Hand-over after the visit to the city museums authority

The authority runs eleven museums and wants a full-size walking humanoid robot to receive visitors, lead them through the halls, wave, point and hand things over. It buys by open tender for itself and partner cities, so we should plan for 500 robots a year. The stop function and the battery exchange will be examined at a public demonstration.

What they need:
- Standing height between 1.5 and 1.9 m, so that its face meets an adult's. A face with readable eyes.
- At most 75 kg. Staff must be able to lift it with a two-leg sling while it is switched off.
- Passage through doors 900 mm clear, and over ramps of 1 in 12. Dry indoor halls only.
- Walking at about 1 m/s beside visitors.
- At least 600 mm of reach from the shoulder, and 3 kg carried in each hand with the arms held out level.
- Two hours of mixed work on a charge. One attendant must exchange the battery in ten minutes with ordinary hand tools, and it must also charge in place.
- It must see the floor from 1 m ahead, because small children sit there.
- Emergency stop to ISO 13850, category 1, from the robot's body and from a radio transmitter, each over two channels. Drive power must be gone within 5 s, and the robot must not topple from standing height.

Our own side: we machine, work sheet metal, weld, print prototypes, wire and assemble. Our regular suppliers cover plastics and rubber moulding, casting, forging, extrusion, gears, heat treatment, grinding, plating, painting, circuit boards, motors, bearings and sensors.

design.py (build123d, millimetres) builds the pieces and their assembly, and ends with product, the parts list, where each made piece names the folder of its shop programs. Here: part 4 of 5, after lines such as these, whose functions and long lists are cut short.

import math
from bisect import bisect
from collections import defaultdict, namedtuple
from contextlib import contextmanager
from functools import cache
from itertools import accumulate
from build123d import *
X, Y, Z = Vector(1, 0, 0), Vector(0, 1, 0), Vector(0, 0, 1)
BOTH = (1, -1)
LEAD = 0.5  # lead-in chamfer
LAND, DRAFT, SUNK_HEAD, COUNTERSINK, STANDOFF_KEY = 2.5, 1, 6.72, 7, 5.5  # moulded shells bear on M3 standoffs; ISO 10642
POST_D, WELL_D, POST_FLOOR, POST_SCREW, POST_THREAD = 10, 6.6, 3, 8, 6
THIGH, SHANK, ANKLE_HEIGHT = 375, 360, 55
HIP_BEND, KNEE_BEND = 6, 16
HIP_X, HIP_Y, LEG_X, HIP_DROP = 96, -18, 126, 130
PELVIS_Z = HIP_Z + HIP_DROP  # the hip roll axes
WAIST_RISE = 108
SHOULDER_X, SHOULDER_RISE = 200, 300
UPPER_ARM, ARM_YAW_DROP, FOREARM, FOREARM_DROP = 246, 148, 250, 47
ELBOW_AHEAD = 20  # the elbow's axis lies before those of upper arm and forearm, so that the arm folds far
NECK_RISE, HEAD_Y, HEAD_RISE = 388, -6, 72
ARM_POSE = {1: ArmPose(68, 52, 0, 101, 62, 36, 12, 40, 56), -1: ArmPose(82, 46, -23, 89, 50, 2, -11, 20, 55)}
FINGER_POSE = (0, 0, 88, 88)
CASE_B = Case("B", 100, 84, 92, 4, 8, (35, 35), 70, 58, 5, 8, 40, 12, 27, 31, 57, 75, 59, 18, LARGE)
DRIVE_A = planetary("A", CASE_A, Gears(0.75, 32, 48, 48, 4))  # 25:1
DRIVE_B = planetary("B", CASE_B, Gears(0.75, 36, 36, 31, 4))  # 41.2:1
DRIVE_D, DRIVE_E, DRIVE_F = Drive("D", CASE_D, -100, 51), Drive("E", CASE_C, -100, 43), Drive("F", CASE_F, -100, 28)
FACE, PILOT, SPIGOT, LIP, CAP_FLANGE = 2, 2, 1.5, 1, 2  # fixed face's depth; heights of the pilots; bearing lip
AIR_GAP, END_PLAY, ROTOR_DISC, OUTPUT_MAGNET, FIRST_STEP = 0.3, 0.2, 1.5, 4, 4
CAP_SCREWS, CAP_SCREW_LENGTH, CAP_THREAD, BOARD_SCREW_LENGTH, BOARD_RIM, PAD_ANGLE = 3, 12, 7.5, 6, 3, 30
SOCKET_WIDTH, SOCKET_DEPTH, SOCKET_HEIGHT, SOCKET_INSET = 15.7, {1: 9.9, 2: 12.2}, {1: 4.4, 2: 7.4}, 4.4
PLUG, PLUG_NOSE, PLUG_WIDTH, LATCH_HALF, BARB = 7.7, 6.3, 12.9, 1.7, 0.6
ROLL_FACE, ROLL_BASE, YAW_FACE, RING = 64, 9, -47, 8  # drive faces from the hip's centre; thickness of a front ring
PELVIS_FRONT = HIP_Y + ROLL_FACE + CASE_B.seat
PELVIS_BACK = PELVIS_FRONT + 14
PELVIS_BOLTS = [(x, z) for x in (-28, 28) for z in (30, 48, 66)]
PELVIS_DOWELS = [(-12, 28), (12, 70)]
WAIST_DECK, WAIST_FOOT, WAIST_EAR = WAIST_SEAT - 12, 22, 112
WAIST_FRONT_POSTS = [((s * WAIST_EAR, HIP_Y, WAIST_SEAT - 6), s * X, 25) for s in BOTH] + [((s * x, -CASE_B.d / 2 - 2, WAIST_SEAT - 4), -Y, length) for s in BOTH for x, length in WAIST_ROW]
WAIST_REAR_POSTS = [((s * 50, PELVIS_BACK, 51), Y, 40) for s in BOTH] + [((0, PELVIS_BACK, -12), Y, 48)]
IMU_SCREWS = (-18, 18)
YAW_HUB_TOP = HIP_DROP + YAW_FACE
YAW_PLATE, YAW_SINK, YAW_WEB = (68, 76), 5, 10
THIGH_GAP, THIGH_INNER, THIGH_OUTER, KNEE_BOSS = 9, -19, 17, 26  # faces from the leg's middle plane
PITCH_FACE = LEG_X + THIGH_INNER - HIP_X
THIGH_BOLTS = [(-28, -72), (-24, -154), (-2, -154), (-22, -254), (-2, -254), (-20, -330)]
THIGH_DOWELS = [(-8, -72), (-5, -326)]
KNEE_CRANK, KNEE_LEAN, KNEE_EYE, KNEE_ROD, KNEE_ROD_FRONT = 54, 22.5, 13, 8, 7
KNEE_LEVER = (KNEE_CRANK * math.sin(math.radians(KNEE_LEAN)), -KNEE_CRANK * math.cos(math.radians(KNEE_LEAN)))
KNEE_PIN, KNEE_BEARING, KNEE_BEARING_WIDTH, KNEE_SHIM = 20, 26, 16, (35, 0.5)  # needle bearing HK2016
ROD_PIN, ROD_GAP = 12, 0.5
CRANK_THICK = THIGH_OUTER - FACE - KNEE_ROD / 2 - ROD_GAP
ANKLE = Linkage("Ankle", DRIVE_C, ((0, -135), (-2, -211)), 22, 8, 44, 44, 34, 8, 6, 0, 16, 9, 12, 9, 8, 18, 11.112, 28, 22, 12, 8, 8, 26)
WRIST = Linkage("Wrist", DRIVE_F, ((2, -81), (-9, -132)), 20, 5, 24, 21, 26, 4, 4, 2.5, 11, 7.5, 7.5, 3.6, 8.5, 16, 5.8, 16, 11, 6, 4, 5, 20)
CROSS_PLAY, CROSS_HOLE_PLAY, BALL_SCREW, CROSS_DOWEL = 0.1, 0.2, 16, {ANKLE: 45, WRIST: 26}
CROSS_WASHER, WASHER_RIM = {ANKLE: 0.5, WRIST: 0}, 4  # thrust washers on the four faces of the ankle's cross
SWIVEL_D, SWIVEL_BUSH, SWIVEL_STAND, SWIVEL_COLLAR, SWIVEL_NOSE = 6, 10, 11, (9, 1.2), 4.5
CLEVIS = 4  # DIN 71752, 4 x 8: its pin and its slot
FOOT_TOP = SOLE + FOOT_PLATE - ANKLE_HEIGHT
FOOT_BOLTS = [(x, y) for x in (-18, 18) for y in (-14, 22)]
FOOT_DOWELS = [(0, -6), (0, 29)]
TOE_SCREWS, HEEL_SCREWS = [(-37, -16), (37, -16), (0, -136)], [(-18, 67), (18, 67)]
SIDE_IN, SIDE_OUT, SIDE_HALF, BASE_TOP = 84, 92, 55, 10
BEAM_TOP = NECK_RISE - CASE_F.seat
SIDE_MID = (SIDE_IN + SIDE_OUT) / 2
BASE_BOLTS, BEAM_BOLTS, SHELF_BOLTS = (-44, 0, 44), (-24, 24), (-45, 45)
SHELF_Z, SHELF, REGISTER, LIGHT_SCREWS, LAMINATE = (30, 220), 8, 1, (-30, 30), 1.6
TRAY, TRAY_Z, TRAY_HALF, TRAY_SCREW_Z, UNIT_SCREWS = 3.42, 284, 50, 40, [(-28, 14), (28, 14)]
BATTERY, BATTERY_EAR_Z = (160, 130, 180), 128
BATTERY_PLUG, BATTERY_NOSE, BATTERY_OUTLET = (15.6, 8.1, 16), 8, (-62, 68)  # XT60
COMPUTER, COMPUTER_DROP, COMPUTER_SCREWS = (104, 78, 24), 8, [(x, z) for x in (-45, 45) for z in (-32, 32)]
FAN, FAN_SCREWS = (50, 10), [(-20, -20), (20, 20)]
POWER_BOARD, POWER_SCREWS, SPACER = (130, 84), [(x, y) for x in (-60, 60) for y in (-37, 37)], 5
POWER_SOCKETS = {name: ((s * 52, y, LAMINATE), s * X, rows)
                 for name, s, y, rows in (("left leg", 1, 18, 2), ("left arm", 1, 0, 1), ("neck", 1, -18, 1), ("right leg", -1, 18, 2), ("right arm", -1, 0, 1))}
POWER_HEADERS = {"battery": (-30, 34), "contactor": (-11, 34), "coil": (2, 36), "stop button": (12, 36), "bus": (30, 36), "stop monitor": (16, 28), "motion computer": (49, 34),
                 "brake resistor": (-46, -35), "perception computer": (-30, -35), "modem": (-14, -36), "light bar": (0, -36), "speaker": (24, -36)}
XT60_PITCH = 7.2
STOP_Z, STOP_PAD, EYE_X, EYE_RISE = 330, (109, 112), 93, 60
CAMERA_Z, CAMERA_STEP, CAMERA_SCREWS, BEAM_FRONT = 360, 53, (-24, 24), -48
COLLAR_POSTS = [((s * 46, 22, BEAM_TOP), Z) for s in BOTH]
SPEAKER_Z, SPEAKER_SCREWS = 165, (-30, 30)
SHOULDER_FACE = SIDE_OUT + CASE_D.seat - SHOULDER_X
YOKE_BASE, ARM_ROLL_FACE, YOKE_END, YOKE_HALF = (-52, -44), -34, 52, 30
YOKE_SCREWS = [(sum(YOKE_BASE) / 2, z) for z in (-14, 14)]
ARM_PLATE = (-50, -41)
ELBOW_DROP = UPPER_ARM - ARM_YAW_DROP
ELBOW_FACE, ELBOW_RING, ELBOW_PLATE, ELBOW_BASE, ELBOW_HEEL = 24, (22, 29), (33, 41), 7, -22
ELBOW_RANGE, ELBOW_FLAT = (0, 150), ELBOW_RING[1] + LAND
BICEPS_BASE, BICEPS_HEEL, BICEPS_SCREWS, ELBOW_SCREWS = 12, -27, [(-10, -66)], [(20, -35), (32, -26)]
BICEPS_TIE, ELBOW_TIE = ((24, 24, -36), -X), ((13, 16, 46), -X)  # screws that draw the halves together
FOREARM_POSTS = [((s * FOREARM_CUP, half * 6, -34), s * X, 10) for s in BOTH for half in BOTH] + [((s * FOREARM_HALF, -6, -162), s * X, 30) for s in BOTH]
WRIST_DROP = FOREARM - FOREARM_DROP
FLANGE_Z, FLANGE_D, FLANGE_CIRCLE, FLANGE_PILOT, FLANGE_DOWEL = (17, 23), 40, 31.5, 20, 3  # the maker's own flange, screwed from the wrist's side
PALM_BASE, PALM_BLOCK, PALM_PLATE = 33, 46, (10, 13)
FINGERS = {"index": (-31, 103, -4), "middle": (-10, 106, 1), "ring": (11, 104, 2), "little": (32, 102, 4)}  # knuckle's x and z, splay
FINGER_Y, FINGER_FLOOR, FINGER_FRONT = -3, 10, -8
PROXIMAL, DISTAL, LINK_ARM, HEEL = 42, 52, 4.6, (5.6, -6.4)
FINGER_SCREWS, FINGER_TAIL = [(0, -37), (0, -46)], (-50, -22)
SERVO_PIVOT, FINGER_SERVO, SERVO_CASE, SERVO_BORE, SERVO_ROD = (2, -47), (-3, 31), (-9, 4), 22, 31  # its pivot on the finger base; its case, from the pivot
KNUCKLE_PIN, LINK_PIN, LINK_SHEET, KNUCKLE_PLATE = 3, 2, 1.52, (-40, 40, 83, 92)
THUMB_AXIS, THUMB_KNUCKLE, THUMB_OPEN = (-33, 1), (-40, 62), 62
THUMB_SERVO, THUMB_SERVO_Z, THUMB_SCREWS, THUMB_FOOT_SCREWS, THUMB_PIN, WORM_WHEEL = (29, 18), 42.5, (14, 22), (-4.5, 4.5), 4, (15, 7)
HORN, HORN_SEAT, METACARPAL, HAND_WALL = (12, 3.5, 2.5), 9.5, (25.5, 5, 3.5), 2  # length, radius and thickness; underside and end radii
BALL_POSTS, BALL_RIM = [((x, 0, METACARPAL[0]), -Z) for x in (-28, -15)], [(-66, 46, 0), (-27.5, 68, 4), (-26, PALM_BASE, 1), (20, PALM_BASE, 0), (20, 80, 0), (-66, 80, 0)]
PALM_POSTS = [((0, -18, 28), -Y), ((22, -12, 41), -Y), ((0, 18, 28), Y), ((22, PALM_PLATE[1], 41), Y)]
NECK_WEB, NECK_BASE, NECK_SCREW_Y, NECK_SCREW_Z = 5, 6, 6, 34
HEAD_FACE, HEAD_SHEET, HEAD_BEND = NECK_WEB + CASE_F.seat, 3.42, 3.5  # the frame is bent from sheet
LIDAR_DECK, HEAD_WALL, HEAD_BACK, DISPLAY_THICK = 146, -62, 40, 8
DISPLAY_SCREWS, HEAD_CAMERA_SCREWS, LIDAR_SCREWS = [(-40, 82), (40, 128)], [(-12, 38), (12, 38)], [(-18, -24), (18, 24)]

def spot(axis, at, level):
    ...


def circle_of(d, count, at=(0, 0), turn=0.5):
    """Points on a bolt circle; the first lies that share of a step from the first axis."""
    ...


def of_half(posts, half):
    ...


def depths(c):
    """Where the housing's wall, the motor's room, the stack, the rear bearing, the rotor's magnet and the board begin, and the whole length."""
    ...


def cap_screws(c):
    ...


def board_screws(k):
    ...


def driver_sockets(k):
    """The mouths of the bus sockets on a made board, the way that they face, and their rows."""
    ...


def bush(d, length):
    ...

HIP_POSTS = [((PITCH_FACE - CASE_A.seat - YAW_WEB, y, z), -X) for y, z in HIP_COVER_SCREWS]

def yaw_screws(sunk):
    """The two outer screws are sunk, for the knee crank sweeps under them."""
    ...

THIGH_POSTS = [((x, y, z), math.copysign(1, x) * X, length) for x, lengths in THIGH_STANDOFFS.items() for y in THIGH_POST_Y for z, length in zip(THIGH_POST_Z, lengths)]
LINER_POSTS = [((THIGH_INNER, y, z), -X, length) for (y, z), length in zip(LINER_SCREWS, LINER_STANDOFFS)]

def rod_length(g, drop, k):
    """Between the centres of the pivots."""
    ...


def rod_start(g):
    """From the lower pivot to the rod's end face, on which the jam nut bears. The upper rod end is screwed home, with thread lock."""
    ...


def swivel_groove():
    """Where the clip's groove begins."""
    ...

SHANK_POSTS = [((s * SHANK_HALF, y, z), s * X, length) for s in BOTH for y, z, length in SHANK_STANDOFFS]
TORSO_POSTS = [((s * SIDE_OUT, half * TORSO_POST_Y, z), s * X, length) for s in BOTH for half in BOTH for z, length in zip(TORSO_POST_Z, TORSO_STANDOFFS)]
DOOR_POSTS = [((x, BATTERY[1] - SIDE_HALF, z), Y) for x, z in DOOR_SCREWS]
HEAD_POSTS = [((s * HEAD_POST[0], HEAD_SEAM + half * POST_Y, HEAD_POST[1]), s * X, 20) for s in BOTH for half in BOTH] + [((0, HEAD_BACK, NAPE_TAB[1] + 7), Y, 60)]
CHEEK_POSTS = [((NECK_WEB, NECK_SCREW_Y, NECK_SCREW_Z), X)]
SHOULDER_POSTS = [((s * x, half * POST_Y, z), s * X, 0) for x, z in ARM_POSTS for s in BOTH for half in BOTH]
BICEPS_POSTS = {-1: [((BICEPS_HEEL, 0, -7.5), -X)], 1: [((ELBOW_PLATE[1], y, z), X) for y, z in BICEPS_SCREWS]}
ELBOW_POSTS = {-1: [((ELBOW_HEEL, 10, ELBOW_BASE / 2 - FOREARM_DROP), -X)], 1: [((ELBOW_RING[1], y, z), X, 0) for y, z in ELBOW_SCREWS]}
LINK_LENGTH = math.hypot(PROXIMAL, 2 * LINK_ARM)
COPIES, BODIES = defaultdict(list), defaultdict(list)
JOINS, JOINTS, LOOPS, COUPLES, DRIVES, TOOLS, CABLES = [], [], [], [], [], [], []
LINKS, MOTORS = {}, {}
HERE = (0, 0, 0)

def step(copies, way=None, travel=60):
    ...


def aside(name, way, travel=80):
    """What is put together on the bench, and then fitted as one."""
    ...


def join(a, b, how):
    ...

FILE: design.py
class Link:
    """A frame on a body. On the right side (-1) all that is given to it is mirrored."""

    def __init__(self, body, place, side=1):
        self.body, self.place, self.side = body, place, side

    def named(self, text):
        return f"{'left' if self.side > 0 else 'right'} {text}"

    def handed(self, piece):
        return self.named(piece).capitalize()

    def on_side(self, side):
        return Link(self.body, self.place, side)

    def either(self):
        """For a piece that is symmetric about its XZ plane: turned half round, it serves the right side too."""
        return self.at(x=self.side * X)

    def flip(self, v):
        x, y, z = v
        return Vector(self.side * x, y, z)

    def point(self, at=HERE):
        return (self.place * Pos(self.flip(at))).position

    def way(self, v):
        return self.point(v) - self.point()

    def local(self, point):
        return self.flip((self.place.inverse() * Pos(point)).position)

    def at(self, at=HERE, z=Z, x=None):
        x = x or (Y if abs(z.X) > 0.9 else X)
        return Link(self.body, self.place * Plane(self.flip(at), self.side * self.flip(x), self.flip(z)).location, self.side)

    def turned(self, axis, angle):
        return Link(self.body, self.place * Location(HERE, self.side * self.flip(axis), angle), self.side)

    def joint(self, name, body, axis, now=0, limits=None, kind="hinge"):
        """A joint at this frame's origin, standing at now; gives the frame of the body that it moves."""
        slides = kind == "slide"
        entry = {"name": name, "type": kind, "on": self.body, "moves": body, "at": list(self.point()), "axis": list(self.way(axis) * (1 if slides else self.side))}
        if limits:
            entry["range"] = [end - now for end in limits]
        JOINTS.append(entry)
        LINKS[body] = Link(body, (self.at(axis * now) if slides else self.turned(axis, now)).place, self.side)
        return LINKS[body]

    def sided_joint(self, name, body, *more):
        return self.joint(self.named(name), self.named(body), *more)

    def put(self, piece, body=None):
        COPIES[piece].append(self.place)
        copy = f"{piece}-{len(COPIES[piece])}"
        BODIES[body or self.body].append(copy)
        return copy

    def fit(self, piece, come=None, travel=60, body=None):
        copy = self.put(piece, body)
        step(copy, [self.way(move) for move in come] if isinstance(come, list) else come and self.way(come), travel)
        return copy

    def screws(self, size, length, points, way, clear=10):
        """Cap screws whose heads bear at the points and look along way."""
        step([self.at(at, way).put(f"Screw M{size}x{length}") for at in points], self.way(way), length + clear)

    def dowels(self, d, length, points, way, into, kind="Dowel"):
        copies = [self.at(at, way).put(f"{kind} {d}x{length}") for at in points]
        step(copies, self.way(way), length + 4)
        for copy in copies:
            join(copy, into, "press")


def spots(axis, points, level):
    return [spot(axis, at, level) for at in points]


def loop(a, b, at, axis, **more):
    LOOPS.append({"between": [a.body, b.body], "at": list(b.point(at)), "axis": list(b.way(axis)), **more})


def fit_board(link, piece, name, sockets):
    fitted = []
    with aside(name, link.way(Z), 140):
        board = link.fit(piece)
        for at, way, rows in sockets:
            mouth = link.at(at, Z, way)
            fitted.append((mouth, rows, socket := mouth.fit(f"Bus socket {4 * rows}-way", Z, 20)))
            join(socket, board, "solder")
    return fitted


def plug_in(sockets, come=30 * Z):
    for mouth, rows, socket in sockets:
        join(mouth.fit(f"Bus plug {4 * rows}-way", [(PLUG_NOSE + 1) * X, come]), socket, "snap")


def fit_drive(m, d, joint, output, ratio=1, way=None, plugs=30 * Z):
    """Builds a drive at the frame m. It comes from the side of its output, or along way if it stands on a ring in front of it."""
    c, k, t = d.case, d.case.core, depths(d.case)
    rotor = m.joint(joint + " motor", joint + " rotor", Z).body
    with aside(joint + " drive", way or m.way(Z), t.length):
        housing = m.fit(f"Housing {c.name}")
        stator = m.fit(f"Stator {c.name}", -Z)
        with aside(joint + " rotor set", m.way(-Z)):
            shaft = m.fit(f"Rotor shaft {c.name}", body=rotor)
            magnets = m.fit(f"Rotor {c.name}", Z, body=rotor)
            outers = []
            for depth, come in ((c.gear, Z), (t.rear, -Z)):
                seat = m.at((0, 0, -depth - k.width))
                inner = seat.put(f"Bearing {k.bearing} inner ring", rotor)
                outers.append(seat.put(f"Bearing {k.bearing} outer ring"))
                step([inner, outers[-1]], m.way(come))
                join(inner, shaft, "press")
        shield = m.fit(f"End shield {c.name}", -Z)
        join(m.at((0, 0, -t.magnet), -Z).fit(f"Rotor encoder ring {k.name}", Z, body=rotor), shaft, "glue")
        flange = output.put(f"Output flange {d.name}")
        if d.gears:
            gears = [m.at((0, 0, LEAD - t.wall)).put(f"Sun gear {d.name}", rotor), m.put(f"Planet carrier {d.name}", output.body), m.put(f"Ring gear {d.name}")]
        else:
            gears = [m.put(f"Wave generator {d.name}", rotor), m.put(f"Flexspline {d.name}", output.body), m.put(f"Circular spline {d.name}")]
        step([*gears, flange, m.put(f"Crossed roller bearing {d.name}")], m.way(Z))
        tube = m.fit(f"Cable tube {c.name}", Z, t.length + 10, output.body)
        join(m.at((0, 0, -t.board), -Z).fit(f"Output encoder ring {k.name}", Z, body=output.body), tube, "glue")
        board = m.at((0, 0, -t.board), -Z).on_side(1)
        sockets = fit_board(board, f"Driver board {k.name}", joint + " driver", driver_sockets(k))
        board.screws(2, BOARD_SCREW_LENGTH, spots("z", board_screws(k), k.laminate), Z)
        m.fit(f"Drive cap {c.name}", -Z)
        m.screws(k.screw, CAP_SCREW_LENGTH, spots("z", cap_screws(c), -t.board - CAP_FLANGE), -Z)
    for a, b, how in ((stator, housing, "glue"), (magnets, shaft, "glue"), (outers[0], housing, "glue"), (outers[1], shield, "glue"), (gears[0], shaft, "glue"), (tube, flange, "glue")):
        join(a, b, how)
    level, heads = (-c.seat, -Z) if way else (-FACE - c.bolt - 0.3, Z)
    m.screws(c.bolt, c.bolt_lengths[way is not None], spots("z", circle_of(c.circle, c.bolts), level), heads, 60 if way else 10)
    plug_in(sockets, plugs)
    COUPLES.append({"follows": joint + " motor", "drive": joint, "ratio": ratio * d.ratio * m.side, "between": gears[:2], "unit": True})
    MOTORS[joint] = (m, c, [stator, magnets])


def bolt_output(joint, output, grip, length):
    """The screws that hold a link, given as its frame on the output face."""
    c = MOTORS[joint][1]
    output.screws(c.out_bolt, length, spots("z", circle_of(c.out_circle, c.out_bolts), grip), Z)


def rate(joint, rated, peak, speed, motor=None, **more):
    DRIVES.append({"joint": joint, "by": MOTORS[motor or joint][2], "rated": rated, "peak": peak, "speed": speed, **more})


def fit_shell(link, piece, come, posts):
    fit_standoffs(link, posts)
    shell = link.fit(piece, come, 150)
    screw_posts(link, posts)
    return shell


def by_way(posts):
    return [(way, group) for way in (X, -X, Y, -Y, Z, -Z) if (group := [post for post in posts if post[1] == way])]


def fit_standoffs(link, posts):
    for way, group in by_way([post for post in posts if len(post) > 2 and post[2]]):
        step([link.at(at, way).put(f"Standoff M3x{length}") for at, _, length in group], link.way(way), 20)


def screw_posts(link, posts):
    for way, group in by_way(posts):
        if len(group[0]) > 2:
            step([link.at(Vector(at) + way * (length + LAND), way).put("Shell screw") for at, _, length in group], link.way(way), 20)
        else:
            link.screws(3, POST_SCREW, [Vector(at) + way * POST_FLOOR for at, _ in group], way, 52)


def fit_shells(link, piece, posts, handed=True):
    for half, word in ((-1, "front"), (1, "rear")):
        name = f"{word} {piece}"
        fit_shell(link, link.handed(name) if handed else name.capitalize(), half * Y, of_half(posts, half))


def fit_tie(link, tie):
    at, way = tie
    link.at(Vector(at) + way * POST_FLOOR, way).fit("Lap screw", Z, 70)


def lever_angle(target, radius, length):
    """The angle about X, from +y, of a lever whose tip lies that length from the target."""
    return math.degrees(math.atan2(target.Z, target.Y) + math.acos((radius**2 + target.length**2 - length**2) / (2 * radius * math.hypot(target.Y, target.Z))))


def crank_drives(link, g, drop, end):
    """The two drives and cranks of an ankle or wrist."""
    cranks = []
    for k, (s, word) in enumerate(zip(BOTH, ("upper", "lower"))):
        centre, name = Vector(s * g.face, *g.centres[k]), link.named(f"{word} {g.name.lower()} crank")
        angle = lever_angle(link.local(end.point((s * g.ball_x, g.lever, 0))) - centre - s * (g.arm + g.stand) * X, g.crank, rod_length(g, drop, k))
        face = link.at(centre).joint(name, name + " arm", X, angle, (-85, 85)).at(HERE, s * X, Y)
        fit_drive(link.at(centre, s * X, -Z if g is WRIST and k else Y), g.drive, name, face, s)  # its plugs keep out of the long rod's way
        face.either().fit(f"{g.name} crank", Z)
        bolt_output(name, face, g.arm - g.drive.case.out_bolt, g.arm + g.drive.case.out_bolt)
        cranks.append(face)
    return cranks


def fit_cross_washer(seat, g, d):
    """Grease holds it on its cheek until the pin is in."""
    if CROSS_WASHER[g]:
        seat.at(HERE, -Z).fit(f"Cross washer {d}", Z, 10)


def fit_cross(link, frame, cross, g, drop):
    for s in BOTH:
        seat = link.at((s * (g.cross / 2 + CROSS_PLAY), 0, -drop), s * X)
        join(seat.fit(bush(g.pin, g.cheek), Z, 20), frame, "press")
        fit_cross_washer(seat, g, g.pin)
    block = cross.fit(f"{g.name} cross", cross.local(cross.point() + link.way(-Z)))
    cross.at(HERE, X).fit(f"{g.name} cross pin", Z)
    return block


def fit_yoke_bearings(end, yoke, g):
    for s in BOTH:
        seat = end.at((0, s * (g.cross / 2 + CROSS_PLAY), 0), s * Y)
        join(seat.fit(bush(g.dowel, g.cheek), Z), yoke, "press")
        fit_cross_washer(seat, g, g.dowel)


def pin_yoke(cross, block, g):
    cross.dowels(g.dowel, CROSS_DOWEL[g], [(0, CROSS_DOWEL[g] / 2, 0)], -Y, block)


def fit_jam_nut(eye, g):
    eye.at((0, 0, rod_start(g)), -Z, Y).fit(f"{g.name} jam nut", Z)


def fit_ankle_rods(shank, foot, cranks):
    g = ANKLE
    for s, face, word in zip(BOTH, cranks, ("long", "short")):
        balls = [face.at((g.crank, 0, g.arm + g.stand)), foot.at((s * g.ball_x, g.lever, 0), s * X)]
        top, bottom = (shank.local(ball.point()) for ball in balls)
        along, name = (bottom - top).normalized(), shank.named(f"{word} ankle rod")
        rod = Link(face.body, shank.at(top, along, X - along * along.X).place, shank.side).joint(name + " end", name, Z, 0, (-90, 90), "ball")
        with aside(name + " set", shank.way(s * X)):
            rod.at((0, 0, g.reach)).fit(f"{word.capitalize()} ankle rod")
            fit_jam_nut(lower := rod.at((0, 0, (bottom - top).length), -Z), g)
            for ball, eye in zip(balls, (rod, lower)):
                step([eye.put("Ankle rod end"), ball.put("Ankle rod ball")], eye.way(-Z))
        for ball in balls:
            ball.screws(g.bolt, BALL_SCREW, [(0, 0, g.head)], Z)
        loop(rod, foot, (s * g.ball_x, g.lever, 0), X, type="ball")


def fit_wrist_rods(hand, cranks):
    """Each rod stands on a swivel in the yoke, and has a ball end on its crank."""
    g = WRIST
    balls = [face.at((g.crank, 0, g.arm + g.stand)) for face in cranks]
    for s, ball, word in zip(BOTH, balls, ("long", "short")):
        pivot, name = hand.at((s * g.ball_x, g.lever, 0)), f"{word} wrist rod"
        up = pivot.local(ball.point())
        swivel = pivot.sided_joint(name + " swivel", name + " foot", X, math.degrees(math.atan2(-up.Y, up.Z)), (-80, 100))
        rod = swivel.sided_joint(name + " clevis", name, Y, math.degrees(math.asin(up.X / up.length)), sorted((-42 * s, 55 * s)))
        axle, eye = swivel.at(HERE, s * X, Z), rod.at((0, 0, up.length), -Z)
        with aside(hand.named(name + " set"), hand.way(s * X)):
            rod.at((0, 0, rod_start(g))).fit(name.capitalize())
            fit_jam_nut(rod, g)
            step([eye.put("Wrist rod end"), ball.put("Wrist rod ball")], eye.way(-Z))
            rod.fit("Wrist clevis", -Z)
            swivel.dowels(CLEVIS, 2 * CLEVIS, [(0, -CLEVIS, 0)], Y, axle.fit("Wrist swivel", -Z))
        ball.screws(g.bolt, BALL_SCREW, [(0, 0, g.head)], Z)
        pivot.at((s * swivel_groove(), 0, 0), -s * X, -Y).either().on_side(1).fit("Swivel clip", -X, 20, swivel.body)
        loop(rod, ball, HERE, Z, type="ball")


def build_waist(pelvis):
    with aside("waist bracket", -Y, 170):
        bracket = pelvis.fit("Waist bracket")
        pelvis.dowels(5, 16, spots("y", PELVIS_DOWELS, PELVIS_FRONT - 8), Y, bracket)
        imu = pelvis.at((0, PELVIS_FRONT - 12, WAIST_FOOT), -Z)
        imu.fit("Inertial unit", Z)
        imu.screws(3, 16, [(x, 0, 11) for x in IMU_SCREWS], Z)
    pelvis.screws(6, 25, spots("y", PELVIS_BOLTS, PELVIS_BACK), Y)
    waist = pelvis.at((0, 0, WAIST_RISE))
    torso = waist.joint("waist", "torso", Z, 0, (-180, 180))
    fit_drive(waist, DRIVE_B, "waist", torso)
    rate("waist", 75, 150, 180)
    return torso


def build_hip(pelvis):
    n, centre = pelvis.named, pelvis.at((HIP_X, HIP_Y, 0))
    roll = centre.sided_joint("hip roll", "hip roll link", -Y, 0, (-25, 45))
    fit_drive(centre.at((0, ROLL_FACE, 0), -Y, Z), DRIVE_B, n("hip roll"), face := roll.at((0, ROLL_FACE, 0), -Y))
    roll.fit("Hip roll bracket", -Y, 160)
    bolt_output(n("hip roll"), face, ROLL_BASE, 16)
    yaw = roll.at((0, 0, -HIP_DROP)).sided_joint("hip yaw", "hip yaw link", Z, 0, (-45, 45))
    fit_drive(roll.at((0, 0, YAW_FACE), -Z), DRIVE_B, n("hip yaw"), face := yaw.at((0, 0, YAW_HUB_TOP), -Z), -1, [6 * Z, -130 * Y])
    with aside(n("hip bracket and cover"), yaw.way(-Z)):
        yaw.either().fit("Hip yaw bracket")
        fit_shell(yaw.either().on_side(1), "Hip cover", -X, HIP_POSTS)
    for sink in (0, YAW_SINK):
        face.screws(CASE_B.out_bolt, 25 - sink, spots("z", yaw_screws(sink > 0), YAW_HUB_TOP - YAW_PLATE[0] - sink), Z)
    thigh = yaw.at((LEG_X - HIP_X, 0, 0)).sided_joint("hip pitch", "thigh", -X, HIP_BEND, (-30, 110))
    fit_drive(yaw.at((PITCH_FACE, 0, 0), X), DRIVE_A, n("hip pitch"), thigh.at((THIGH_INNER, 0, 0), X), -1)
    rate(n("hip roll"), 75, 150, 340)
    rate(n("hip yaw"), 75, 150, 340)
    rate(n("hip pitch"), 80, 230, 450)
    return thigh

def build_thigh(thigh):
    n, lean = thigh.named, Vector(0, *KNEE_LEVER)
    seats = {s: thigh.at((s * THIGH_GAP, 0, -THIGH), s * X) for s in BOTH}
    with aside(n("thigh frame"), thigh.way(X), 60):
        frame = thigh.fit(thigh.handed("thigh frame"))
        join(seats[-1].at((0, 0, END_PLAY)).fit("Knee bearing", -Z, 30), frame, "press")
        thigh.dowels(4, 12, spots("x", THIGH_DOWELS, THIGH_GAP - 6), X, frame)
        fit_shell(thigh, thigh.handed("thigh liner"), -X, LINER_POSTS)
    bolt_output(n("hip pitch"), thigh.at((THIGH_INNER, 0, 0), X), 4, 12)
    shank = thigh.at((0, 0, -THIGH)).sided_joint("knee", "shank", X, KNEE_BEND, (0, 135))
    crank = thigh.sided_joint("knee crank", "knee crank arm", X, KNEE_BEND, (0, 135))
    rod = crank.at(lean).sided_joint("knee rod eye", "knee rod", -X, KNEE_BEND, (0, 135))
    loop(rod, shank, lean, X)
    with aside(n("knee"), thigh.way(X)):
        plate = thigh.fit(thigh.handed("thigh plate"))
        join(seats[1].at((0, 0, END_PLAY)).fit("Knee bearing", -Z, 30), plate, "press")
        face = crank.at((THIGH_OUTER - FACE, 0, 0), -X, lean)
        fit_drive(thigh.at((THIGH_OUTER - FACE, 0, 0), -X), DRIVE_A, n("knee crank"), face, -1, thigh.way(X))
        with aside(n("shank and rod"), thigh.way(-X)):
            bone = shank.fit(shank.handed("shank frame"))
            fit_standoffs(shank, SHANK_POSTS)
            join(shank.at(HERE, X).fit("Knee pin", Z), bone, "press")
            with aside(n("knee rod set"), thigh.way(Y)):
                bar = rod.fit("Knee rod")
                for z in (0, -THIGH):
                    join(rod.at((-KNEE_ROD / 2, 0, z), X).fit(bush(ROD_PIN, KNEE_ROD), Z), bar, "press")
                arm = face.fit(face.handed("knee crank"), -Y)
                join(crank.at(lean, -X).fit("Rod pin", Z, 30), arm, "press")
            join(shank.at(lean, X).fit("Rod pin", Z, 30), bone, "press")
            for seat in seats.values():
                seat.at((0, 0, -KNEE_SHIM[1])).fit("Knee thrust washer", Z, 30)
        bolt_output(n("knee crank"), face, CRANK_THICK - 6, 16)
    thigh.screws(5, 12, spots("x", THIGH_BOLTS, THIGH_OUTER - 5), X)
    rate(n("knee"), 80, 230, 450, n("knee crank"))  # the peak is 11.1 kN in the rod at both ends of the range
    return shank


def build_foot(shank):
    n, g = shank.named, ANKLE
    cross = shank.at((0, 0, -SHANK)).sided_joint("ankle pitch", "ankle cross", -X, KNEE_BEND - HIP_BEND, (-45, 35))
    foot = cross.sided_joint("ankle roll", "foot", Y, 0, (-15, 15))
    cranks = crank_drives(shank, g, SHANK, foot)
    block = fit_cross(shank, shank.handed("shank frame") + "-1", cross, g, SHANK)
    with aside(n("foot set"), -Z):
        plate = foot.fit("Foot plate")
        foot.dowels(4, 12, spots("z", FOOT_DOWELS, FOOT_TOP - 6.5), Z, plate)
        fit_yoke_bearings(foot, foot.fit("Ankle yoke", Z), g)
        foot.screws(5, 12, spots("z", FOOT_BOLTS, FOOT_TOP + 6), Z)
        join(foot.at((0, 0, -ANKLE_HEIGHT)).fit("Sole", -Z), plate, "glue")
    pin_yoke(cross, block, g)
    fit_ankle_rods(shank, foot, cranks)
    for piece, come, screws in (("Toe cap", -Y, TOE_SCREWS), ("Heel cup", Y, HEEL_SCREWS)):
        with aside(n(piece.lower()), come, 180):
            shoe = foot.at((0, 0, FOOT_TOP)).fit(piece)
            fit_inserts(foot, spots("z", screws, FOOT_TOP), -Z, shoe)
        foot.screws(3, POST_SCREW, spots("z", screws, FOOT_TOP - POST_FLOOR), -Z)
    rate(n("ankle pitch"), 42, 120, 340, n("upper ankle crank"), **{"with": n("ankle roll")})
    rate(n("ankle roll"), 32, 90, 340, n("lower ankle crank"), **{"with": n("ankle pitch")})


def close_leg(thigh, shank):
    fit_standoffs(thigh, THIGH_POSTS)
    thigh.fit(thigh.handed("rear thigh shell"), Y, 150)
    thigh.fit(thigh.handed("front thigh shell"), -Y, 150)
    screw_posts(thigh, THIGH_POSTS)
    shank.fit("Front shank shell", -Y, 150)
    shank.fit("Rear shank shell", Y, 150)
    screw_posts(shank, SHANK_POSTS)


def fit_inserts(link, points, way, into):
    inserts = [link.at(at, way).put("Insert M3") for at in points]
    step(inserts, link.way(way), 20)
    for insert in inserts:
        join(insert, into, "press")  # knurled and set with heat


def build_torso(torso):
    with aside("torso frame", Z):
        torso.fit("Torso base")
        for s in BOTH:
            torso.at(x=s * X).fit("Torso side", Z)
        torso.screws(4, 20, [(s * SIDE_MID, y, 0) for s in BOTH for y in BASE_BOLTS], -Z)
    bolt_output("waist", torso, BASE_TOP + REGISTER, 20)
    for z in SHELF_Z:
        torso.at((0, 0, z)).fit("Shelf", Y, 130)
        for s in BOTH:
            torso.screws(4, 16, [(s * SIDE_OUT, y, z + SHELF / 2) for y in SHELF_BOLTS], s * X)
    deck = torso.at((0, 0, SHELF_Z[1] + SHELF))
    step([deck.at(at).put("Board spacer") for at in spots("z", POWER_SCREWS, 0)], Z, 20)
    sockets = fit_board(deck.at((0, 0, SPACER)), "Power board", "power board", POWER_SOCKETS.values())
    deck.screws(3, 12, spots("z", POWER_SCREWS, SPACER + LAMINATE), Z)
    plug_in(sockets)
    torso.fit("Shoulder beam", Z)
    torso.screws(4, 20, [(s * SIDE_MID, y, BEAM_TOP) for s in BOTH for y in BEAM_BOLTS], Z)
    torso.fit("Light bar", -Y)
    torso.screws(3, 8, [(x, -SIDE_HALF - 3, SHELF_Z[1] + SHELF / 2) for x in LIGHT_SCREWS], -Y)
    torso.at((0, BEAM_FRONT, CAMERA_Z), -Y).fit("Depth camera", Z)
    torso.screws(3, 30, [(x, BEAM_FRONT - 24, CAMERA_Z) for x in CAMERA_SCREWS], -Y)
    for s, unit in ((1, "Speaker"), (-1, "Brake resistor")):
        torso.at((s * SIDE_OUT, 0, SPEAKER_Z), s * X).fit(unit, Z)
        torso.screws(3, 8, [(s * (SIDE_OUT + 3), y, SPEAKER_Z) for y in SPEAKER_SCREWS], s * X)


def fit_computers(torso):
    for s, computer, unit in ((-1, "Perception computer", "Modem"), (1, "Motion computer", "Contactor")):
        tray = torso.at((0, s * SIDE_HALF, TRAY_Z), s * Y, -s * X)
        box = tray.at((0, -COMPUTER_DROP, TRAY))
        with aside(computer.lower() + " tray", s * Y):
            tray.fit("Computer tray")
            box.fit(computer, Z)
            box.screws(3, 8, spots("z", COMPUTER_SCREWS, -TRAY), -Z)
            box.at((0, 0, COMPUTER[2])).fit("Fan", Z)
            box.screws(3, 16, spots("z", FAN_SCREWS, COMPUTER[2] + FAN[1]), Z)
            tray.at((0, UNIT_SCREWS[0][1], 0), -Z).fit(unit, Z)
            tray.screws(3, 6, spots("z", UNIT_SCREWS, -3), -Z)
        tray.screws(4, 10, [(u * SIDE_MID, v * TRAY_SCREW_Z, TRAY) for u in BOTH for v in BOTH], Z)


def fit_battery(torso):
    battery = torso.fit("Battery", Y, 150)
    torso.screws(4, 10, [(s * SIDE_MID, SIDE_HALF + 3, BATTERY_EAR_Z) for s in BOTH], Y)
    plug = torso.at((*BATTERY_OUTLET, SHELF_Z[0] + SHELF + BATTERY[2] - BATTERY_PLUG[2])).fit("Battery plug", [(BATTERY_NOSE + 1) * Z, 60 * Y])
    join(plug, battery, "press")  # held by its sprung contacts


def close_torso(torso):
    step([torso.at((s * EYE_X, 0, BEAM_TOP)).put("Lifting eye") for s in BOTH], Z, 40)
    fit_standoffs(torso, TORSO_POSTS)
    with aside("chest", -Y, 150):
        join(torso.fit("Chest shell"), torso.fit("Light guide", Y, 130), "glue")
    with aside("back", Y, 150):
        torso.fit("Back shell")
        torso.at((0, STOP_PAD[1], STOP_Z), Y).fit("Stop button", Z)
        torso.at((0, STOP_PAD[0], STOP_Z), -Y).fit("Stop button nut", Z)
    screw_posts(torso, TORSO_POSTS)
    fit_battery(torso)
    fit_shell(torso, "Battery door", Y, DOOR_POSTS)


def build_head(torso):
    top = torso.at((0, 0, NECK_RISE))
    neck = top.joint("neck yaw", "neck", Z, 0, (-60, 60))
    fit_drive(top, DRIVE_F, "neck yaw", neck)
    torso.fit("Collar", [-19 * Y, 80 * Z])
    screw_posts(torso, COLLAR_POSTS)
    neck.fit("Neck bracket", Z)
    bolt_output("neck yaw", neck, NECK_BASE, 12)
    centre = neck.at((0, HEAD_Y, HEAD_RISE))
    head = centre.joint("neck pitch", "head", X, 0, (-30, 45))
    fit_drive(centre.at((HEAD_FACE, 0, 0), X), DRIVE_F, "neck pitch", face := head.at((HEAD_FACE, 0, 0), X))
    for s in BOTH:
        fit_shell(neck.at(x=s * X), "Neck cheek", X, CHEEK_POSTS)
    with aside("head frame", X):
        head.fit("Head frame")
        for piece, screws in (("Eye display", DISPLAY_SCREWS), ("Face camera", HEAD_CAMERA_SCREWS)):
            head.fit(piece, -Y)
            head.screws(3, 8, spots("y", screws, HEAD_WALL + HEAD_SHEET), Y)
        head.at((0, 0, LIDAR_DECK)).fit("Lidar", Z)
        head.screws(3, 8, spots("z", LIDAR_SCREWS, LIDAR_DECK - HEAD_SHEET), -Z)
    bolt_output("neck pitch", face, HEAD_SHEET, 10)
    fit_standoffs(head, of_half(HEAD_POSTS, -1))
    with aside("face", -Y, 120):
        rim = head.fit("Face rim")
        join(mask := head.fit("Face mask", Y, 120), rim, "glue")
        join(head.fit("Visor", -Y, 120), mask, "glue")
        join(head.fit("Eye light guide", Y, 120), mask, "glue")
    screw_posts(head, of_half(HEAD_POSTS, -1))
    fit_shell(head, "Rear head shell", Y, of_half(HEAD_POSTS, 1))
    for joint in ("neck yaw", "neck pitch"):
        rate(joint, 5, 11, 180)


def build_arm(torso):
    n, pose, centre = torso.named, ARM_POSE[torso.side], torso.at((SHOULDER_X, 0, SHOULDER_RISE))
    yoke = centre.sided_joint("shoulder pitch", "shoulder", -X, pose.pitch, (-135, 195))
    fit_drive(centre.at((SHOULDER_FACE, 0, 0), X), DRIVE_D, n("shoulder pitch"), face := yoke.at((SHOULDER_FACE, 0, 0), X), -1, plugs=60 * X)
    cradle = yoke.turned(Y, 90 - 90 * torso.side).on_side(1)
    cradle.fit("Shoulder yoke", X)
    bolt_output(n("shoulder pitch"), face, YOKE_BASE[1] - SHOULDER_FACE, 35)
    upper = yoke.sided_joint("shoulder roll", "upper arm", -Y, pose.roll, (-27, 171))
    fit_drive(yoke.at((0, ARM_ROLL_FACE, 0), -Y), DRIVE_D, n("shoulder roll"), face := upper.at((0, ARM_ROLL_FACE, 0), -Y), 1, yoke.way(Y))
    fit_shell(cradle, "Shoulder cover", Y, [(at, Y) for at in spots("y", YOKE_SCREWS, YOKE_END)])
    upper.fit("Upper arm frame", -Y, 100)
    bolt_output(n("shoulder roll"), face, ARM_ROLL_FACE - ARM_PLATE[0] - 4, 20)
    seam = upper.at((0, 0, -ARM_YAW_DROP))
    biceps = seam.sided_joint("arm yaw", "biceps", Z, pose.yaw, (-165, 165))
    fit_drive(seam.at(HERE, -Z, Y), DRIVE_E, n("arm yaw"), face := biceps.at(HERE, -Z), -1, plugs=60 * X)
    biceps.fit(biceps.handed("elbow yoke"), -Z)
    bolt_output(n("arm yaw"), face, BICEPS_BASE, 20)
    hub = biceps.at((0, -ELBOW_AHEAD, -ELBOW_DROP))
    elbow = hub.sided_joint("elbow", "elbow link", -X, pose.elbow, ELBOW_RANGE)
    cuff = elbow.at((0, ELBOW_AHEAD, -FOREARM_DROP))
    forearm = cuff.sided_joint("forearm roll", "forearm", Z, pose.forearm, (-147, 147))
    with aside(n("forearm set"), biceps.way(-X)):
        forearm.fit(forearm.handed("forearm frame"))
        fit_drive(forearm, DRIVE_F, n("forearm roll"), cuff, -1)
        elbow.fit(elbow.handed("elbow bracket"), Z)
        bolt_output(n("forearm roll"), cuff, ELBOW_BASE, 12)
        fit_drive(elbow.at((ELBOW_FACE, 0, 0), X, Z), DRIVE_E, n("elbow"), face := hub.at((ELBOW_FACE, 0, 0), X), 1, elbow.way(-X))
        fit_shell(elbow, elbow.handed("outer elbow shell"), X, ELBOW_POSTS[1])
    bolt_output(n("elbow"), face, ELBOW_PLATE[1] - ELBOW_FACE - 5, 20)
    for joint, *ratings in (("shoulder pitch", 40, 80, 200), ("shoulder roll", 40, 80, 200), ("arm yaw", 16, 37, 200), ("elbow", 16, 37, 200), ("forearm roll", 5, 11, 240)):
        rate(n(joint), *ratings)
    # Each wrist range holds with the other axis near its middle; the cranks' stroke doesn't reach the corners
    cross = forearm.at((0, 0, -WRIST_DROP)).sided_joint("wrist pitch", "wrist cross", X, pose.wrist_pitch, (-70, 45))
    hand = cross.sided_joint("wrist yaw", "hand", -Y, pose.wrist_yaw, (-40, 40))
    cranks = crank_drives(forearm, WRIST, WRIST_DROP, hand)
    block = fit_cross(forearm, forearm.handed("forearm frame") + "-1", cross, WRIST, WRIST_DROP)
    with aside(n("hand set"), hand.way(-Z)):
        fit_yoke_bearings(hand, build_hand(hand.at(HERE, -Z), pose), WRIST)
    pin_yoke(cross, block, WRIST)
    fit_wrist_rods(hand, cranks)
    rate(n("wrist pitch"), 8.7, 19, 240, n("upper wrist crank"), **{"with": n("wrist yaw")})
    rate(n("wrist yaw"), 10, 22, 240, n("lower wrist crank"), **{"with": n("wrist pitch")})
    fit_shell(elbow, elbow.handed("inner elbow shell"), -X, ELBOW_POSTS[-1])
    fit_tie(elbow, ELBOW_TIE)
    for half, word in ((1, "outer"), (-1, "inner")):
        fit_shell(biceps, biceps.handed(word + " biceps shell"), half * X, BICEPS_POSTS[half])
    fit_tie(biceps, BICEPS_TIE)
    fit_shells(upper, "shoulder shell", SHOULDER_POSTS)
    fit_shells(forearm, "forearm shell", FOREARM_POSTS, handed=False)


def build_finger(knuckle, name, curl):
    n, anchor = knuckle.named, (0, -LINK_ARM, -LINK_ARM)
    proximal = knuckle.sided_joint(f"{name} finger", f"{name} proximal", X, curl, (0, 90))
    tip = proximal.at((0, 0, PROXIMAL))
    distal = tip.sided_joint(f"{name} fingertip", f"{name} distal", X, lever_angle(tip.local(knuckle.point(anchor)), LINK_ARM * math.sqrt(2), LINK_LENGTH) + 45, (-1, 91))
    reach = knuckle.local(distal.point((0, LINK_ARM, -LINK_ARM))) - anchor
    link = knuckle.at(anchor).sided_joint(f"{name} link eye", f"{name} link", X, math.degrees(math.atan2(reach.Z, reach.Y)), (70, 180))
    push, shortest, longest = (Vector(0, *HEEL).rotate(Axis.X, angle) - (0, *SERVO_PIVOT) for angle in (curl, -0.5, 90.5))
    case = knuckle.at((0, *SERVO_PIVOT)).sided_joint(f"{name} servo pivot", f"{name} servo case", X, math.degrees(math.atan2(-push.Y, push.Z)), (-8.5, -4))
    rod = case.sided_joint(f"{name} servo", f"{name} servo rod", Z, push.length, (shortest.length, longest.length), "slide")
    loop(link, distal, (0, LINK_ARM, -LINK_ARM), X)
    loop(proximal, rod, HERE, X)
    with aside(n(name + " finger set"), knuckle.way(Z)):
        base = knuckle.fit("Finger base")
        with aside(n(name + " phalanges"), knuckle.way(-Y)):
            first = proximal.fit("Finger proximal")
            with aside(n(name + " tip"), link.way(Y)):
                last = distal.fit("Finger distal")
                join(distal.fit("Finger pad", -Y, 20), last, "glue")
                link.at((-LINK_SHEET / 2, 0, 0), X).either().fit("Finger link", -link.side * X)
                distal.dowels(LINK_PIN, 8, [(-4, LINK_ARM, -LINK_ARM)], X, last, "Knurled pin")
            tip.dowels(KNUCKLE_PIN, 16, [(-8, 0, 0)], X, first, "Knurled pin")
            servo = [case.put("Finger servo"), rod.put("Finger servo rod")]
            step(servo, case.way(-Z))
            proximal.dowels(LINK_PIN, 10, [(-5, *HEEL)], X, first, "Knurled pin")
        knuckle.dowels(KNUCKLE_PIN, 18, [(-9, 0, 0)], X, base)
        knuckle.dowels(LINK_PIN, 18, [(-9, -LINK_ARM, -LINK_ARM)], X, base)
        knuckle.dowels(LINK_PIN, 16, [(-8, *SERVO_PIVOT)], X, base)
    knuckle.screws(2, 6, spots("y", FINGER_SCREWS, PALM_PLATE[1] - FINGER_Y), Y)
    DRIVES.append({"joint": n(f"{name} finger"), "by": servo, "rated": 1.1, "peak": 1.2, "speed": 100})
    return base


def build_fingers(palm):
    bases = [build_finger(palm.at((x, FINGER_Y, z)).turned(Y, splay), name, curl) for (name, (x, z, splay)), curl in zip(FINGERS.items(), FINGER_POSE)]
    plate = palm.at((0, FINGER_Y + FINGER_FRONT, 0), -Y).fit("Knuckle plate", -X, 100)
    for base in bases:
        join(plate, base, "glue")  # adhesive tape, which peels when a finger is changed


def build_digits(palm, pose):
    n, (x, z) = palm.named, THUMB_KNUCKLE
    root = palm.at((*THUMB_AXIS, 0))
    metacarpal = root.sided_joint("thumb swing", "thumb metacarpal", Z, pose.swing, (0, 90))
    knuckle = metacarpal.at((x, 0, z))
    thumb = knuckle.turned(Y, -THUMB_OPEN).sided_joint("thumb bend", "thumb", Y, pose.bend, (0, 60))
    seat = root.at((0, 0, THUMB_SERVO_Z), X, -Z)
    swing = [seat.put("Thumb servo"), seat.at(HERE, X).put("Thumb servo wheel", metacarpal.body)]
    step(swing, palm.way(-Y))
    seat.screws(2, 8, [(0, PALM_PLATE[1] - THUMB_AXIS[1], u) for u in THUMB_SCREWS], Y)
    fit_shell(palm, palm.handed("front hand cover"), -Y, PALM_POSTS[:2])
    build_fingers(palm)
    fit_shell(palm, palm.handed("rear hand cover"), Y, PALM_POSTS[2:])
    with aside(n("thumb set"), metacarpal.way(-X)):
        bone = metacarpal.either().fit("Thumb metacarpal")
        seat = knuckle.at(HERE, -Z, Y)
        bend = [seat.put("Thumb servo"), seat.at(HERE, X).put("Thumb servo wheel", thumb.body)]
        step(bend, metacarpal.way(Z))
        metacarpal.screws(2, 8, [(x, y, METACARPAL[0] + 4) for y in THUMB_FOOT_SCREWS], -Z)
        join(pin := thumb.at((0, -12, 0), Y).fit("Thumb pin", Z), bend[1], "press")
        digit, shells = thumb.either().on_side(1), []
        for half, word in ((-1, "Front"), (1, "Rear")):
            join(horn := digit.at((0, half * HORN_SEAT, 0), half * Y, Z).fit("Thumb horn", Z, 30), pin, "press")
            shells.append(digit.fit(f"{word} thumb shell", half * Y))
            join(shells[-1], horn, "glue")
        join(*shells, "glue")
    pin = metacarpal.at((0, 0, METACARPAL[0])).fit("Thumb pin", -Z)
    join(pin, bone, "press")
    join(pin, swing[1], "press")
    fit_shell(metacarpal.either().on_side(1), "Thumb ball", -Z, BALL_POSTS)
    for joint, servo in (("thumb swing", swing), ("thumb bend", bend)):
        DRIVES.append({"joint": n(joint), "by": servo, "rated": 1.0, "peak": 1.3, "speed": 100})


def build_hand(palm, pose):
    LINKS[palm.named("palm")] = palm
    frame = palm.fit(palm.handed("palm frame"))
    palm.dowels(FLANGE_DOWEL, 10, [(-FLANGE_CIRCLE / 2, 0, FLANGE_Z[1] + 6)], -Z, frame)
    join(palm.at((15, -1.5, PALM_BLOCK)).fit("Hand controller", Z), frame, "glue")
    build_digits(palm, pose)
    with aside(palm.named("wrist yoke"), palm.way(-Z), 60):
        yoke = palm.fit("Wrist yoke")
        for s in BOTH:
            join(palm.at((s * (WRIST.ball_x - SWIVEL_STAND - SWIVEL_BUSH), -WRIST.lever, 0), s * X).fit(bush(SWIVEL_D, SWIVEL_BUSH), Z, 20), yoke, "press")
    palm.screws(5, 12, spots("z", circle_of(FLANGE_CIRCLE, 4), FLANGE_Z[0]), -Z)
    TOOLS.append({"on": frame, "at": list(palm.point((0, -20, 70))), "payload_kg": 3})
    return yoke


def build_robot():
    pelvis = LINKS["pelvis"] = Link("pelvis", Pos(0, 0, PELVIS_Z))
    pelvis.fit("Pelvis plate")
    for side in BOTH:
        thigh = build_hip(pelvis.on_side(side))
        shank = build_thigh(thigh)
        build_foot(shank)
        close_leg(thigh, shank)
    torso = build_waist(pelvis)
    build_torso(torso)
    build_head(torso)
    for side in BOTH:
        build_arm(torso.on_side(side))
    fit_computers(torso)
    close_torso(torso)
    fit_shell(pelvis, "Front waist cover", -Y, WAIST_FRONT_POSTS)
    fit_shell(pelvis, "Rear waist cover", Y, WAIST_REAR_POSTS)


def placed(name, piece):
    return [place * piece for place in COPIES[name]]


# ======== Cables

BOARD_TOP = SHELF_Z[1] + SHELF + SPACER + LAMINATE
UNIT_Z, COMPUTER_Z = TRAY_Z + UNIT_SCREWS[0][1], TRAY_Z - COMPUTER_DROP
POLES = {1: -1, 2: 1}  # the two contacts of a heavy plug, and their sides
COMPUTER_PORTS = {"motion": (1, {"supply": (1, -26), "bus": (1, -12), "inertial unit": (-1, -20), "network": (1, 4), "stop monitor": (1, 18), "fan": (-1, 26)}),
                  "perception": (-1, {"supply": (-1, -26), "modem": (-1, 2), "head": (-1, 16), "fan": (-1, 30), "speaker": (1, -24), "network": (1, -8), "depth camera": (1, 26)})}
TERMINALS = {  # body, place, and the way that the cable leaves
    **{f"board {name}": ("torso", (x, y, BOARD_TOP), Z) for name, (x, y) in POWER_HEADERS.items()},
    **{f"board {name}": ("torso", (x + way.X * PLUG, y, BOARD_TOP + SOCKET_HEIGHT[rows] / 2), way) for name, ((x, y, _), way, rows) in POWER_SOCKETS.items()},
    **{f"{computer} {port}": ("torso", (s * COMPUTER[0] / 2, half * (SIDE_HALF + 12), COMPUTER_Z + z), s * X) for computer, (half, ports) in COMPUTER_PORTS.items() for port, (s, z) in ports.items()},
    **{f"{computer} cooler": ("torso", (-FAN[0] / 2, half * (SIDE_HALF + COMPUTER[2] + 7), COMPUTER_Z + 12), -X) for computer, (half, _) in COMPUTER_PORTS.items()},
    **{f"controller {name}": ("palm", (x, -9.5, PALM_BLOCK + 4), Z) for name, x in zip(("swing", "bend", *FINGERS), range(4, 28, 4))},
    **{f"{name} servo": (f"{name} servo case", (0, SERVO_CASE[0], 6), -Y) for name in FINGERS},
    "controller": ("palm", (2, -9.5, PALM_BLOCK + 2.5), -X),
    "swing servo": ("palm", (THUMB_AXIS[0] + 22, THUMB_AXIS[1] - THUMB_SERVO[1] / 2, THUMB_SERVO_Z), -Y),
    "bend servo": ("thumb metacarpal", (THUMB_KNUCKLE[0], -THUMB_SERVO[1] / 2, PALM_BASE + 6), -Y),
    **{f"battery {pole}": ("torso", (BATTERY_OUTLET[0] + s * XT60_PITCH / 2, BATTERY_OUTLET[1], SHELF_Z[0] + SHELF + BATTERY[2]), Z) for pole, s in POLES.items()},
    **{f"board {name} {pole}": ("torso", (POWER_HEADERS[name][0] + s * XT60_PITCH / 2, POWER_HEADERS[name][1], BOARD_TOP), Z) for name in ("battery", "contactor") for pole, s in POLES.items()},
    **{f"contactor {pole}": ("torso", (s * 8, 24, UNIT_Z - 21), -Z) for pole, s in POLES.items()},
    "coil": ("torso", (21, 40, UNIT_Z), X),
    "modem": ("torso", (-12, -44, UNIT_Z - 26), -Z),
    "modem data": ("torso", (-23, -47, UNIT_Z - 16), -X),
    "stop button": ("torso", (0, STOP_PAD[1] - 26, STOP_Z), -Y),
    "speaker": ("torso", (SIDE_OUT + 8, -5, SPEAKER_Z + 18), Z),
    "speaker data": ("torso", (SIDE_OUT + 8, -12, SPEAKER_Z + 18), Z),
    "brake resistor": ("torso", (-SIDE_OUT - 8, -20, SPEAKER_Z + 8), Z),
    "light bar": ("torso", (-94, -72, SHELF_Z[1] + SHELF), Z),
    "depth camera": ("torso", (46, BEAM_FRONT - 17, CAMERA_Z - 9), -Z),
    "inertial unit": ("pelvis", (0, PELVIS_FRONT - 23, WAIST_FOOT - 6), -Y),
    "display": ("head", (14, HEAD_WALL, 92), Y),
    "display camera port": ("head", (-14, HEAD_WALL, 92), Y),
    "display lidar port": ("head", (-14, HEAD_WALL, 118), Y),
    "face camera": ("head", (0, HEAD_WALL, HEAD_CAMERA_SCREWS[0][1]), Y),
    "lidar data": ("head", (-5, 0, LIDAR_DECK), -Z),
}
Plug, Tube = namedtuple("Plug", "joint socket"), namedtuple("Tube", "joint x y", defaults=(0, 0))
LEFT, RIGHT = (1,), (-1,)
# Diameter, sides, and the way from end to end: terminals, drivers' plugs, drives' tubes, and points on a body
ROUTES = [
    (5, BOTH, Plug("hip roll", -1), ("pelvis", (76.5, 117.5, -63.5), (51, 129.5, -49.5), (70.5, 134, -7.5), (90, 124.5, -2)), Tube("hip roll"),
     ("hip roll link", (-7, 57.5, -1.5), (-14.5, 52.5, -2), (-56.5, 39, 5), (-63, 19, 15)), Plug("hip yaw", -1)),
    (5, BOTH, Plug("hip yaw", 1), ("hip roll link", (57, 9.5, 18), (60, 28, 16.5), (36, 48.5, 26.5), (6.5, 22, 43), (3, 4.5, 34.5)), Tube("hip yaw"),
     ("hip yaw link", (-8.5, -2, 69.5), (-21, 0, 63.5), (-55, 0, 66), (-82, -14, 55), (-91, -47, 29), (-75.5, -58.5, 10), (-63, -51.5, 2)), Plug("hip pitch", -1)),
    (5, BOTH, Plug("hip pitch", 1), ("hip yaw link", (-62.5, 51, -2.5), (-75.5, 56.5, -10), (-89, 47, -17), (-91, 21, -13.5), (-82, 7.5, -3), (-70, 0.5, 0)), Tube("hip pitch"),
     ("thigh", (-28, 0, 0.5), (-15.5, -0.5, -4.5), (-7, -0.5, -19), (-12, 3, -51), (-13, 8, -81), (-25, 7, -111), (-32, -1, -146), (-20, -8, -169), (18, -6, -170), (37, 3.5, -140.5), (51, 56, -43), (64.5, 64.5, -17.5), (80, 56.5, -6)),
     Plug("knee crank", 1)),
    (4, BOTH, Plug("knee crank", -1), ("thigh", (81, -54.5, -6.5), (72, -60.5, -21), (42, -39, -146), (35.5, -26, -280), (36.5, -19, -349.5), (30, -5.5, -372.5)),
     ("thigh", (3.5, 1, -374.5), (-4, 2.5, -373)), ("shank", (-25, -2, -0.5), (-28, -6, -3), (-25, -26, -13), (-8, -34, -28.5), (-9, -47, -109.5), (-31.5, -37.5, -132.5)),
     Plug("upper ankle crank", -1)),
    (3.5, BOTH, Plug("upper ankle crank", 1),
     ("shank", (-34, 37.5, -140), (-31, 41.5, -156), (-28.5, 20.5, -172.5), (-31, -30, -166.5), (-17.5, -42.5, -188.5), (-6.5, -43, -197), (0, -44.5, -199.5)), Plug("lower ankle crank", -1)),
    (5, LEFT, "board left leg",
     ("torso", (84, 20, 240.5), (100, 25, 232.5), (107.5, 30.5, 205), (101, 42, 150), (107.5, 33.5, 63), (92.5, 21.5, 26), (67.5, 13, 25.5), (10.5, 2, 21), (4, 0.5, 4.5)), Tube("waist", 2.9, -1.2),
     ("pelvis", (-9, 4, 3), (-52.5, 16.5, -2.5), (-62, 9, 27)), Plug("waist", -1)),
    (5, LEFT, Plug("waist", 1), ("pelvis", (64, 16, 45.5), (70, 70, 70), (92, 101, 62)), Plug("left hip roll", 1)),
    (5, LEFT, "board right leg",
     ("torso", (-84, 20, 240.5), (-100, 25, 232.5), (-107.5, 30.5, 205), (-102, 42, 150), (-103, 31.5, 60), (-94.5, 23, 25), (-65.5, 14.5, 20), (-18.5, 3, 19.5), (-4.5, -0.5, 4)),
     Tube("waist", -2.9, -1.2), ("pelvis", (-6.5, 4.5, 27.5), (-22, 20, 19.5), (-45, 45, 42), (-66, 70, 69), (-92, 101, 62)), Plug("right hip roll", 1)),
    (3, BOTH, Plug("shoulder pitch", 1), ("torso", (58, 34, 300), (50, 38.5, 300), (38.5, 35.5, 300), (39.5, 4, 300)), Tube("shoulder pitch"),
     ("shoulder", (-40.5, 5, -11.5), (-40.5, 9.5, -15), (-42, 25.5, -14.5), (-39.5, 31.5, -8)), Plug("shoulder roll", -1)),
    (3, BOTH, Plug("shoulder roll", 1), ("shoulder", (35.5, 37, 3), (37, 45, 10.5), (29, 50, 17.5), (10, 45.5, 15), (2, 39, 3)), Tube("shoulder roll"),
     ("upper arm", (0, -46, -6), (0, -55, -15), (0, -59, -39), (0, -52, -76)), Plug("arm yaw", -1)),
    (3, BOTH, Plug("arm yaw", 1), ("upper arm", (0, 43.5, -85.5), (-0.5, 44.5, -69), (-0.5, 34, -62.5), (0, 9.5, -80), (0, 0.5, -91.5), (0, 0, -97.5)), Tube("arm yaw"),
     ("biceps", (1, 1, -12), (12, 8, -33), (26, 15, -46), (37, 18, -59), (45, 12, -80), (50, 0, -94), (46.5, -14.5, -98), (36, -20.5, -98)), Tube("elbow"),
     ("elbow link", (-34, 0, 0), (-43, 9, 0), (-40, 27, 5), (-29.5, 35.5, 17.5), (-20.5, 23, 34.5), (-27, 7, 38.5)), Plug("elbow", 1)),
    (2.5, BOTH, Plug("elbow", -1), ("elbow link", (-25.5, 3.5, -37), (-8.5, 14.5, -35.5), (-6.5, 16, -36), (0.5, 20.5, -48.5)), Tube("forearm roll"),
     ("forearm", (-1, 0, -49.5), (-9.5, 1, -55), (-20.5, 6, -54.5), (-30.5, 22, -57.5), (-31, 27.5, -71)), Plug("upper wrist crank", 1)),
    (2.5, BOTH, Plug("upper wrist crank", -1), ("forearm", (-28, -20.5, -75.5), (-28.5, -18.5, -57), (-22.5, -3.5, -49)), Plug("forearm roll", -1)),
    (2.5, BOTH, Plug("forearm roll", 1), ("forearm", (22, -3.5, -49), (23.5, -22, -72.5), (31, -16, -100)), Plug("lower wrist crank", -1)),
    (3, LEFT, "board left arm", ("torso", (73, -36, 267), (61, -40, 292)), Plug("left shoulder pitch", -1)),
    (3, LEFT, "board right arm", ("torso", (-73.5, -35.5, 266.5), (-61, -39.5, 292.5)), Plug("right shoulder pitch", -1)),
    (2, LEFT, "board neck", ("torso", (71, -16, 248.5), (58.5, -13, 265.5), (50.5, -10, 280), (40, -3, 310)), Plug("neck yaw", 1)),
    (2, LEFT, Plug("neck yaw", -1), ("torso", (-22, -1.5, 335.5), (-19.5, -1, 324), (-10, 1, 321.5)), Tube("neck yaw", -1.4, 0), ("neck", (0, -1, 0), (-5.5, 5.5, 14), (-11, 12.5, 16.5)),
     Plug("neck pitch", 1)),
    (2, LEFT, "perception head", ("torso", (-63.5, -56.5, 299), (-39, -39.5, 312), (0, -1, 341.5)), Tube("neck yaw", 1.2, 0.7),
     ("neck", (0, 1, -2.5), (1.5, 0.5, 6.5), (-8.5, -9, 17), (-10.5, -16, 19), (-19, -6, 72)), Tube("neck pitch", 1.2, 0),
     ("head", (36, -1, 2.5), (41, -5, 18), (34, -12, 46), (20, -30, 64), (14, -46, 86)), "display"),
    (2, LEFT, "display camera port", ("head", (-7, -47, 67)), "face camera"),
    (2, LEFT, "display lidar port", "lidar data"),
    (4.5, LEFT, "battery 1", ("torso", (-68.5, 63.5, 243.5), (-61.5, 47, 258.5), (-45, 36.5, 256.5)), "board battery 1"),
    (4.5, LEFT, "battery 2", ("torso", (-63, 66, 245.5), (-58, 52.5, 267.5), (-38, 37.5, 268)), "board battery 2"),
    (4.5, LEFT, "board contactor 1", "contactor 1"),
    (4.5, LEFT, "board contactor 2", "contactor 2"),
    (3, LEFT, "board brake resistor", ("torso", (-57, -34, 249.5), (-88, -32, 245), (-101, -30, 225)), "brake resistor"),
    (2, LEFT, "board stop monitor", ("torso", (28, 36, 262), (60, 49, 287.5), (61, 61.5, 292.5)), "motion stop monitor"),
    (2, LEFT, "board coil", ("torso", (19, 38, 265), (28.5, 39, 294.5)), "coil"),
    (2, LEFT, "board stop button", ("torso", (19, 42, 267), (23, 44, 301), (11, 56, 337)), "stop button"),
    (3, LEFT, "board motion computer", ("torso", (51.5, 36.5, 247), (60.5, 43, 253.5), (64, 48.5, 254), (63, 61, 251.5)), "motion supply"),
    (3, LEFT, "board bus", ("torso", (59.5, 42, 257), (64.5, 51.5, 259.5), (63, 61, 262)), "motion bus"),
    (3, LEFT, "board perception computer", ("torso", (-33, -36, 247), (-56, -40, 256.5), (-63, -46.5, 255.5), (-64, -59.5, 252)), "perception supply"),
    (2, LEFT, "board modem", "modem"),
    (2, LEFT, "board light bar", ("torso", (-24, -44, 249), (-57, -53, 249)), "light bar"),
    (2, LEFT, "board speaker", ("torso", (96, -20, 233), (100, -8, 202)), "speaker"),
    (2, LEFT, "perception speaker", ("torso", (93, -58, 226)), "speaker data"),
    (2, LEFT, "perception modem", ("torso", (-59, -63, 278.5), (-60, -55.5, 280), (-57.5, -50.5, 281)), "modem data"),
    (2, LEFT, "perception depth camera", ("torso", (60, -67, 306), (51, -65, 337)), "depth camera"),
    (3, LEFT, "perception network", ("torso", (63, -62, 268), (54, -14, 265)), "motion network"),
    (1.5, LEFT, "perception fan", ("torso", (-57.5, -69.5, 304), (-58, -74, 299.5), (-56.5, -76.5, 297.5)), "perception cooler"),
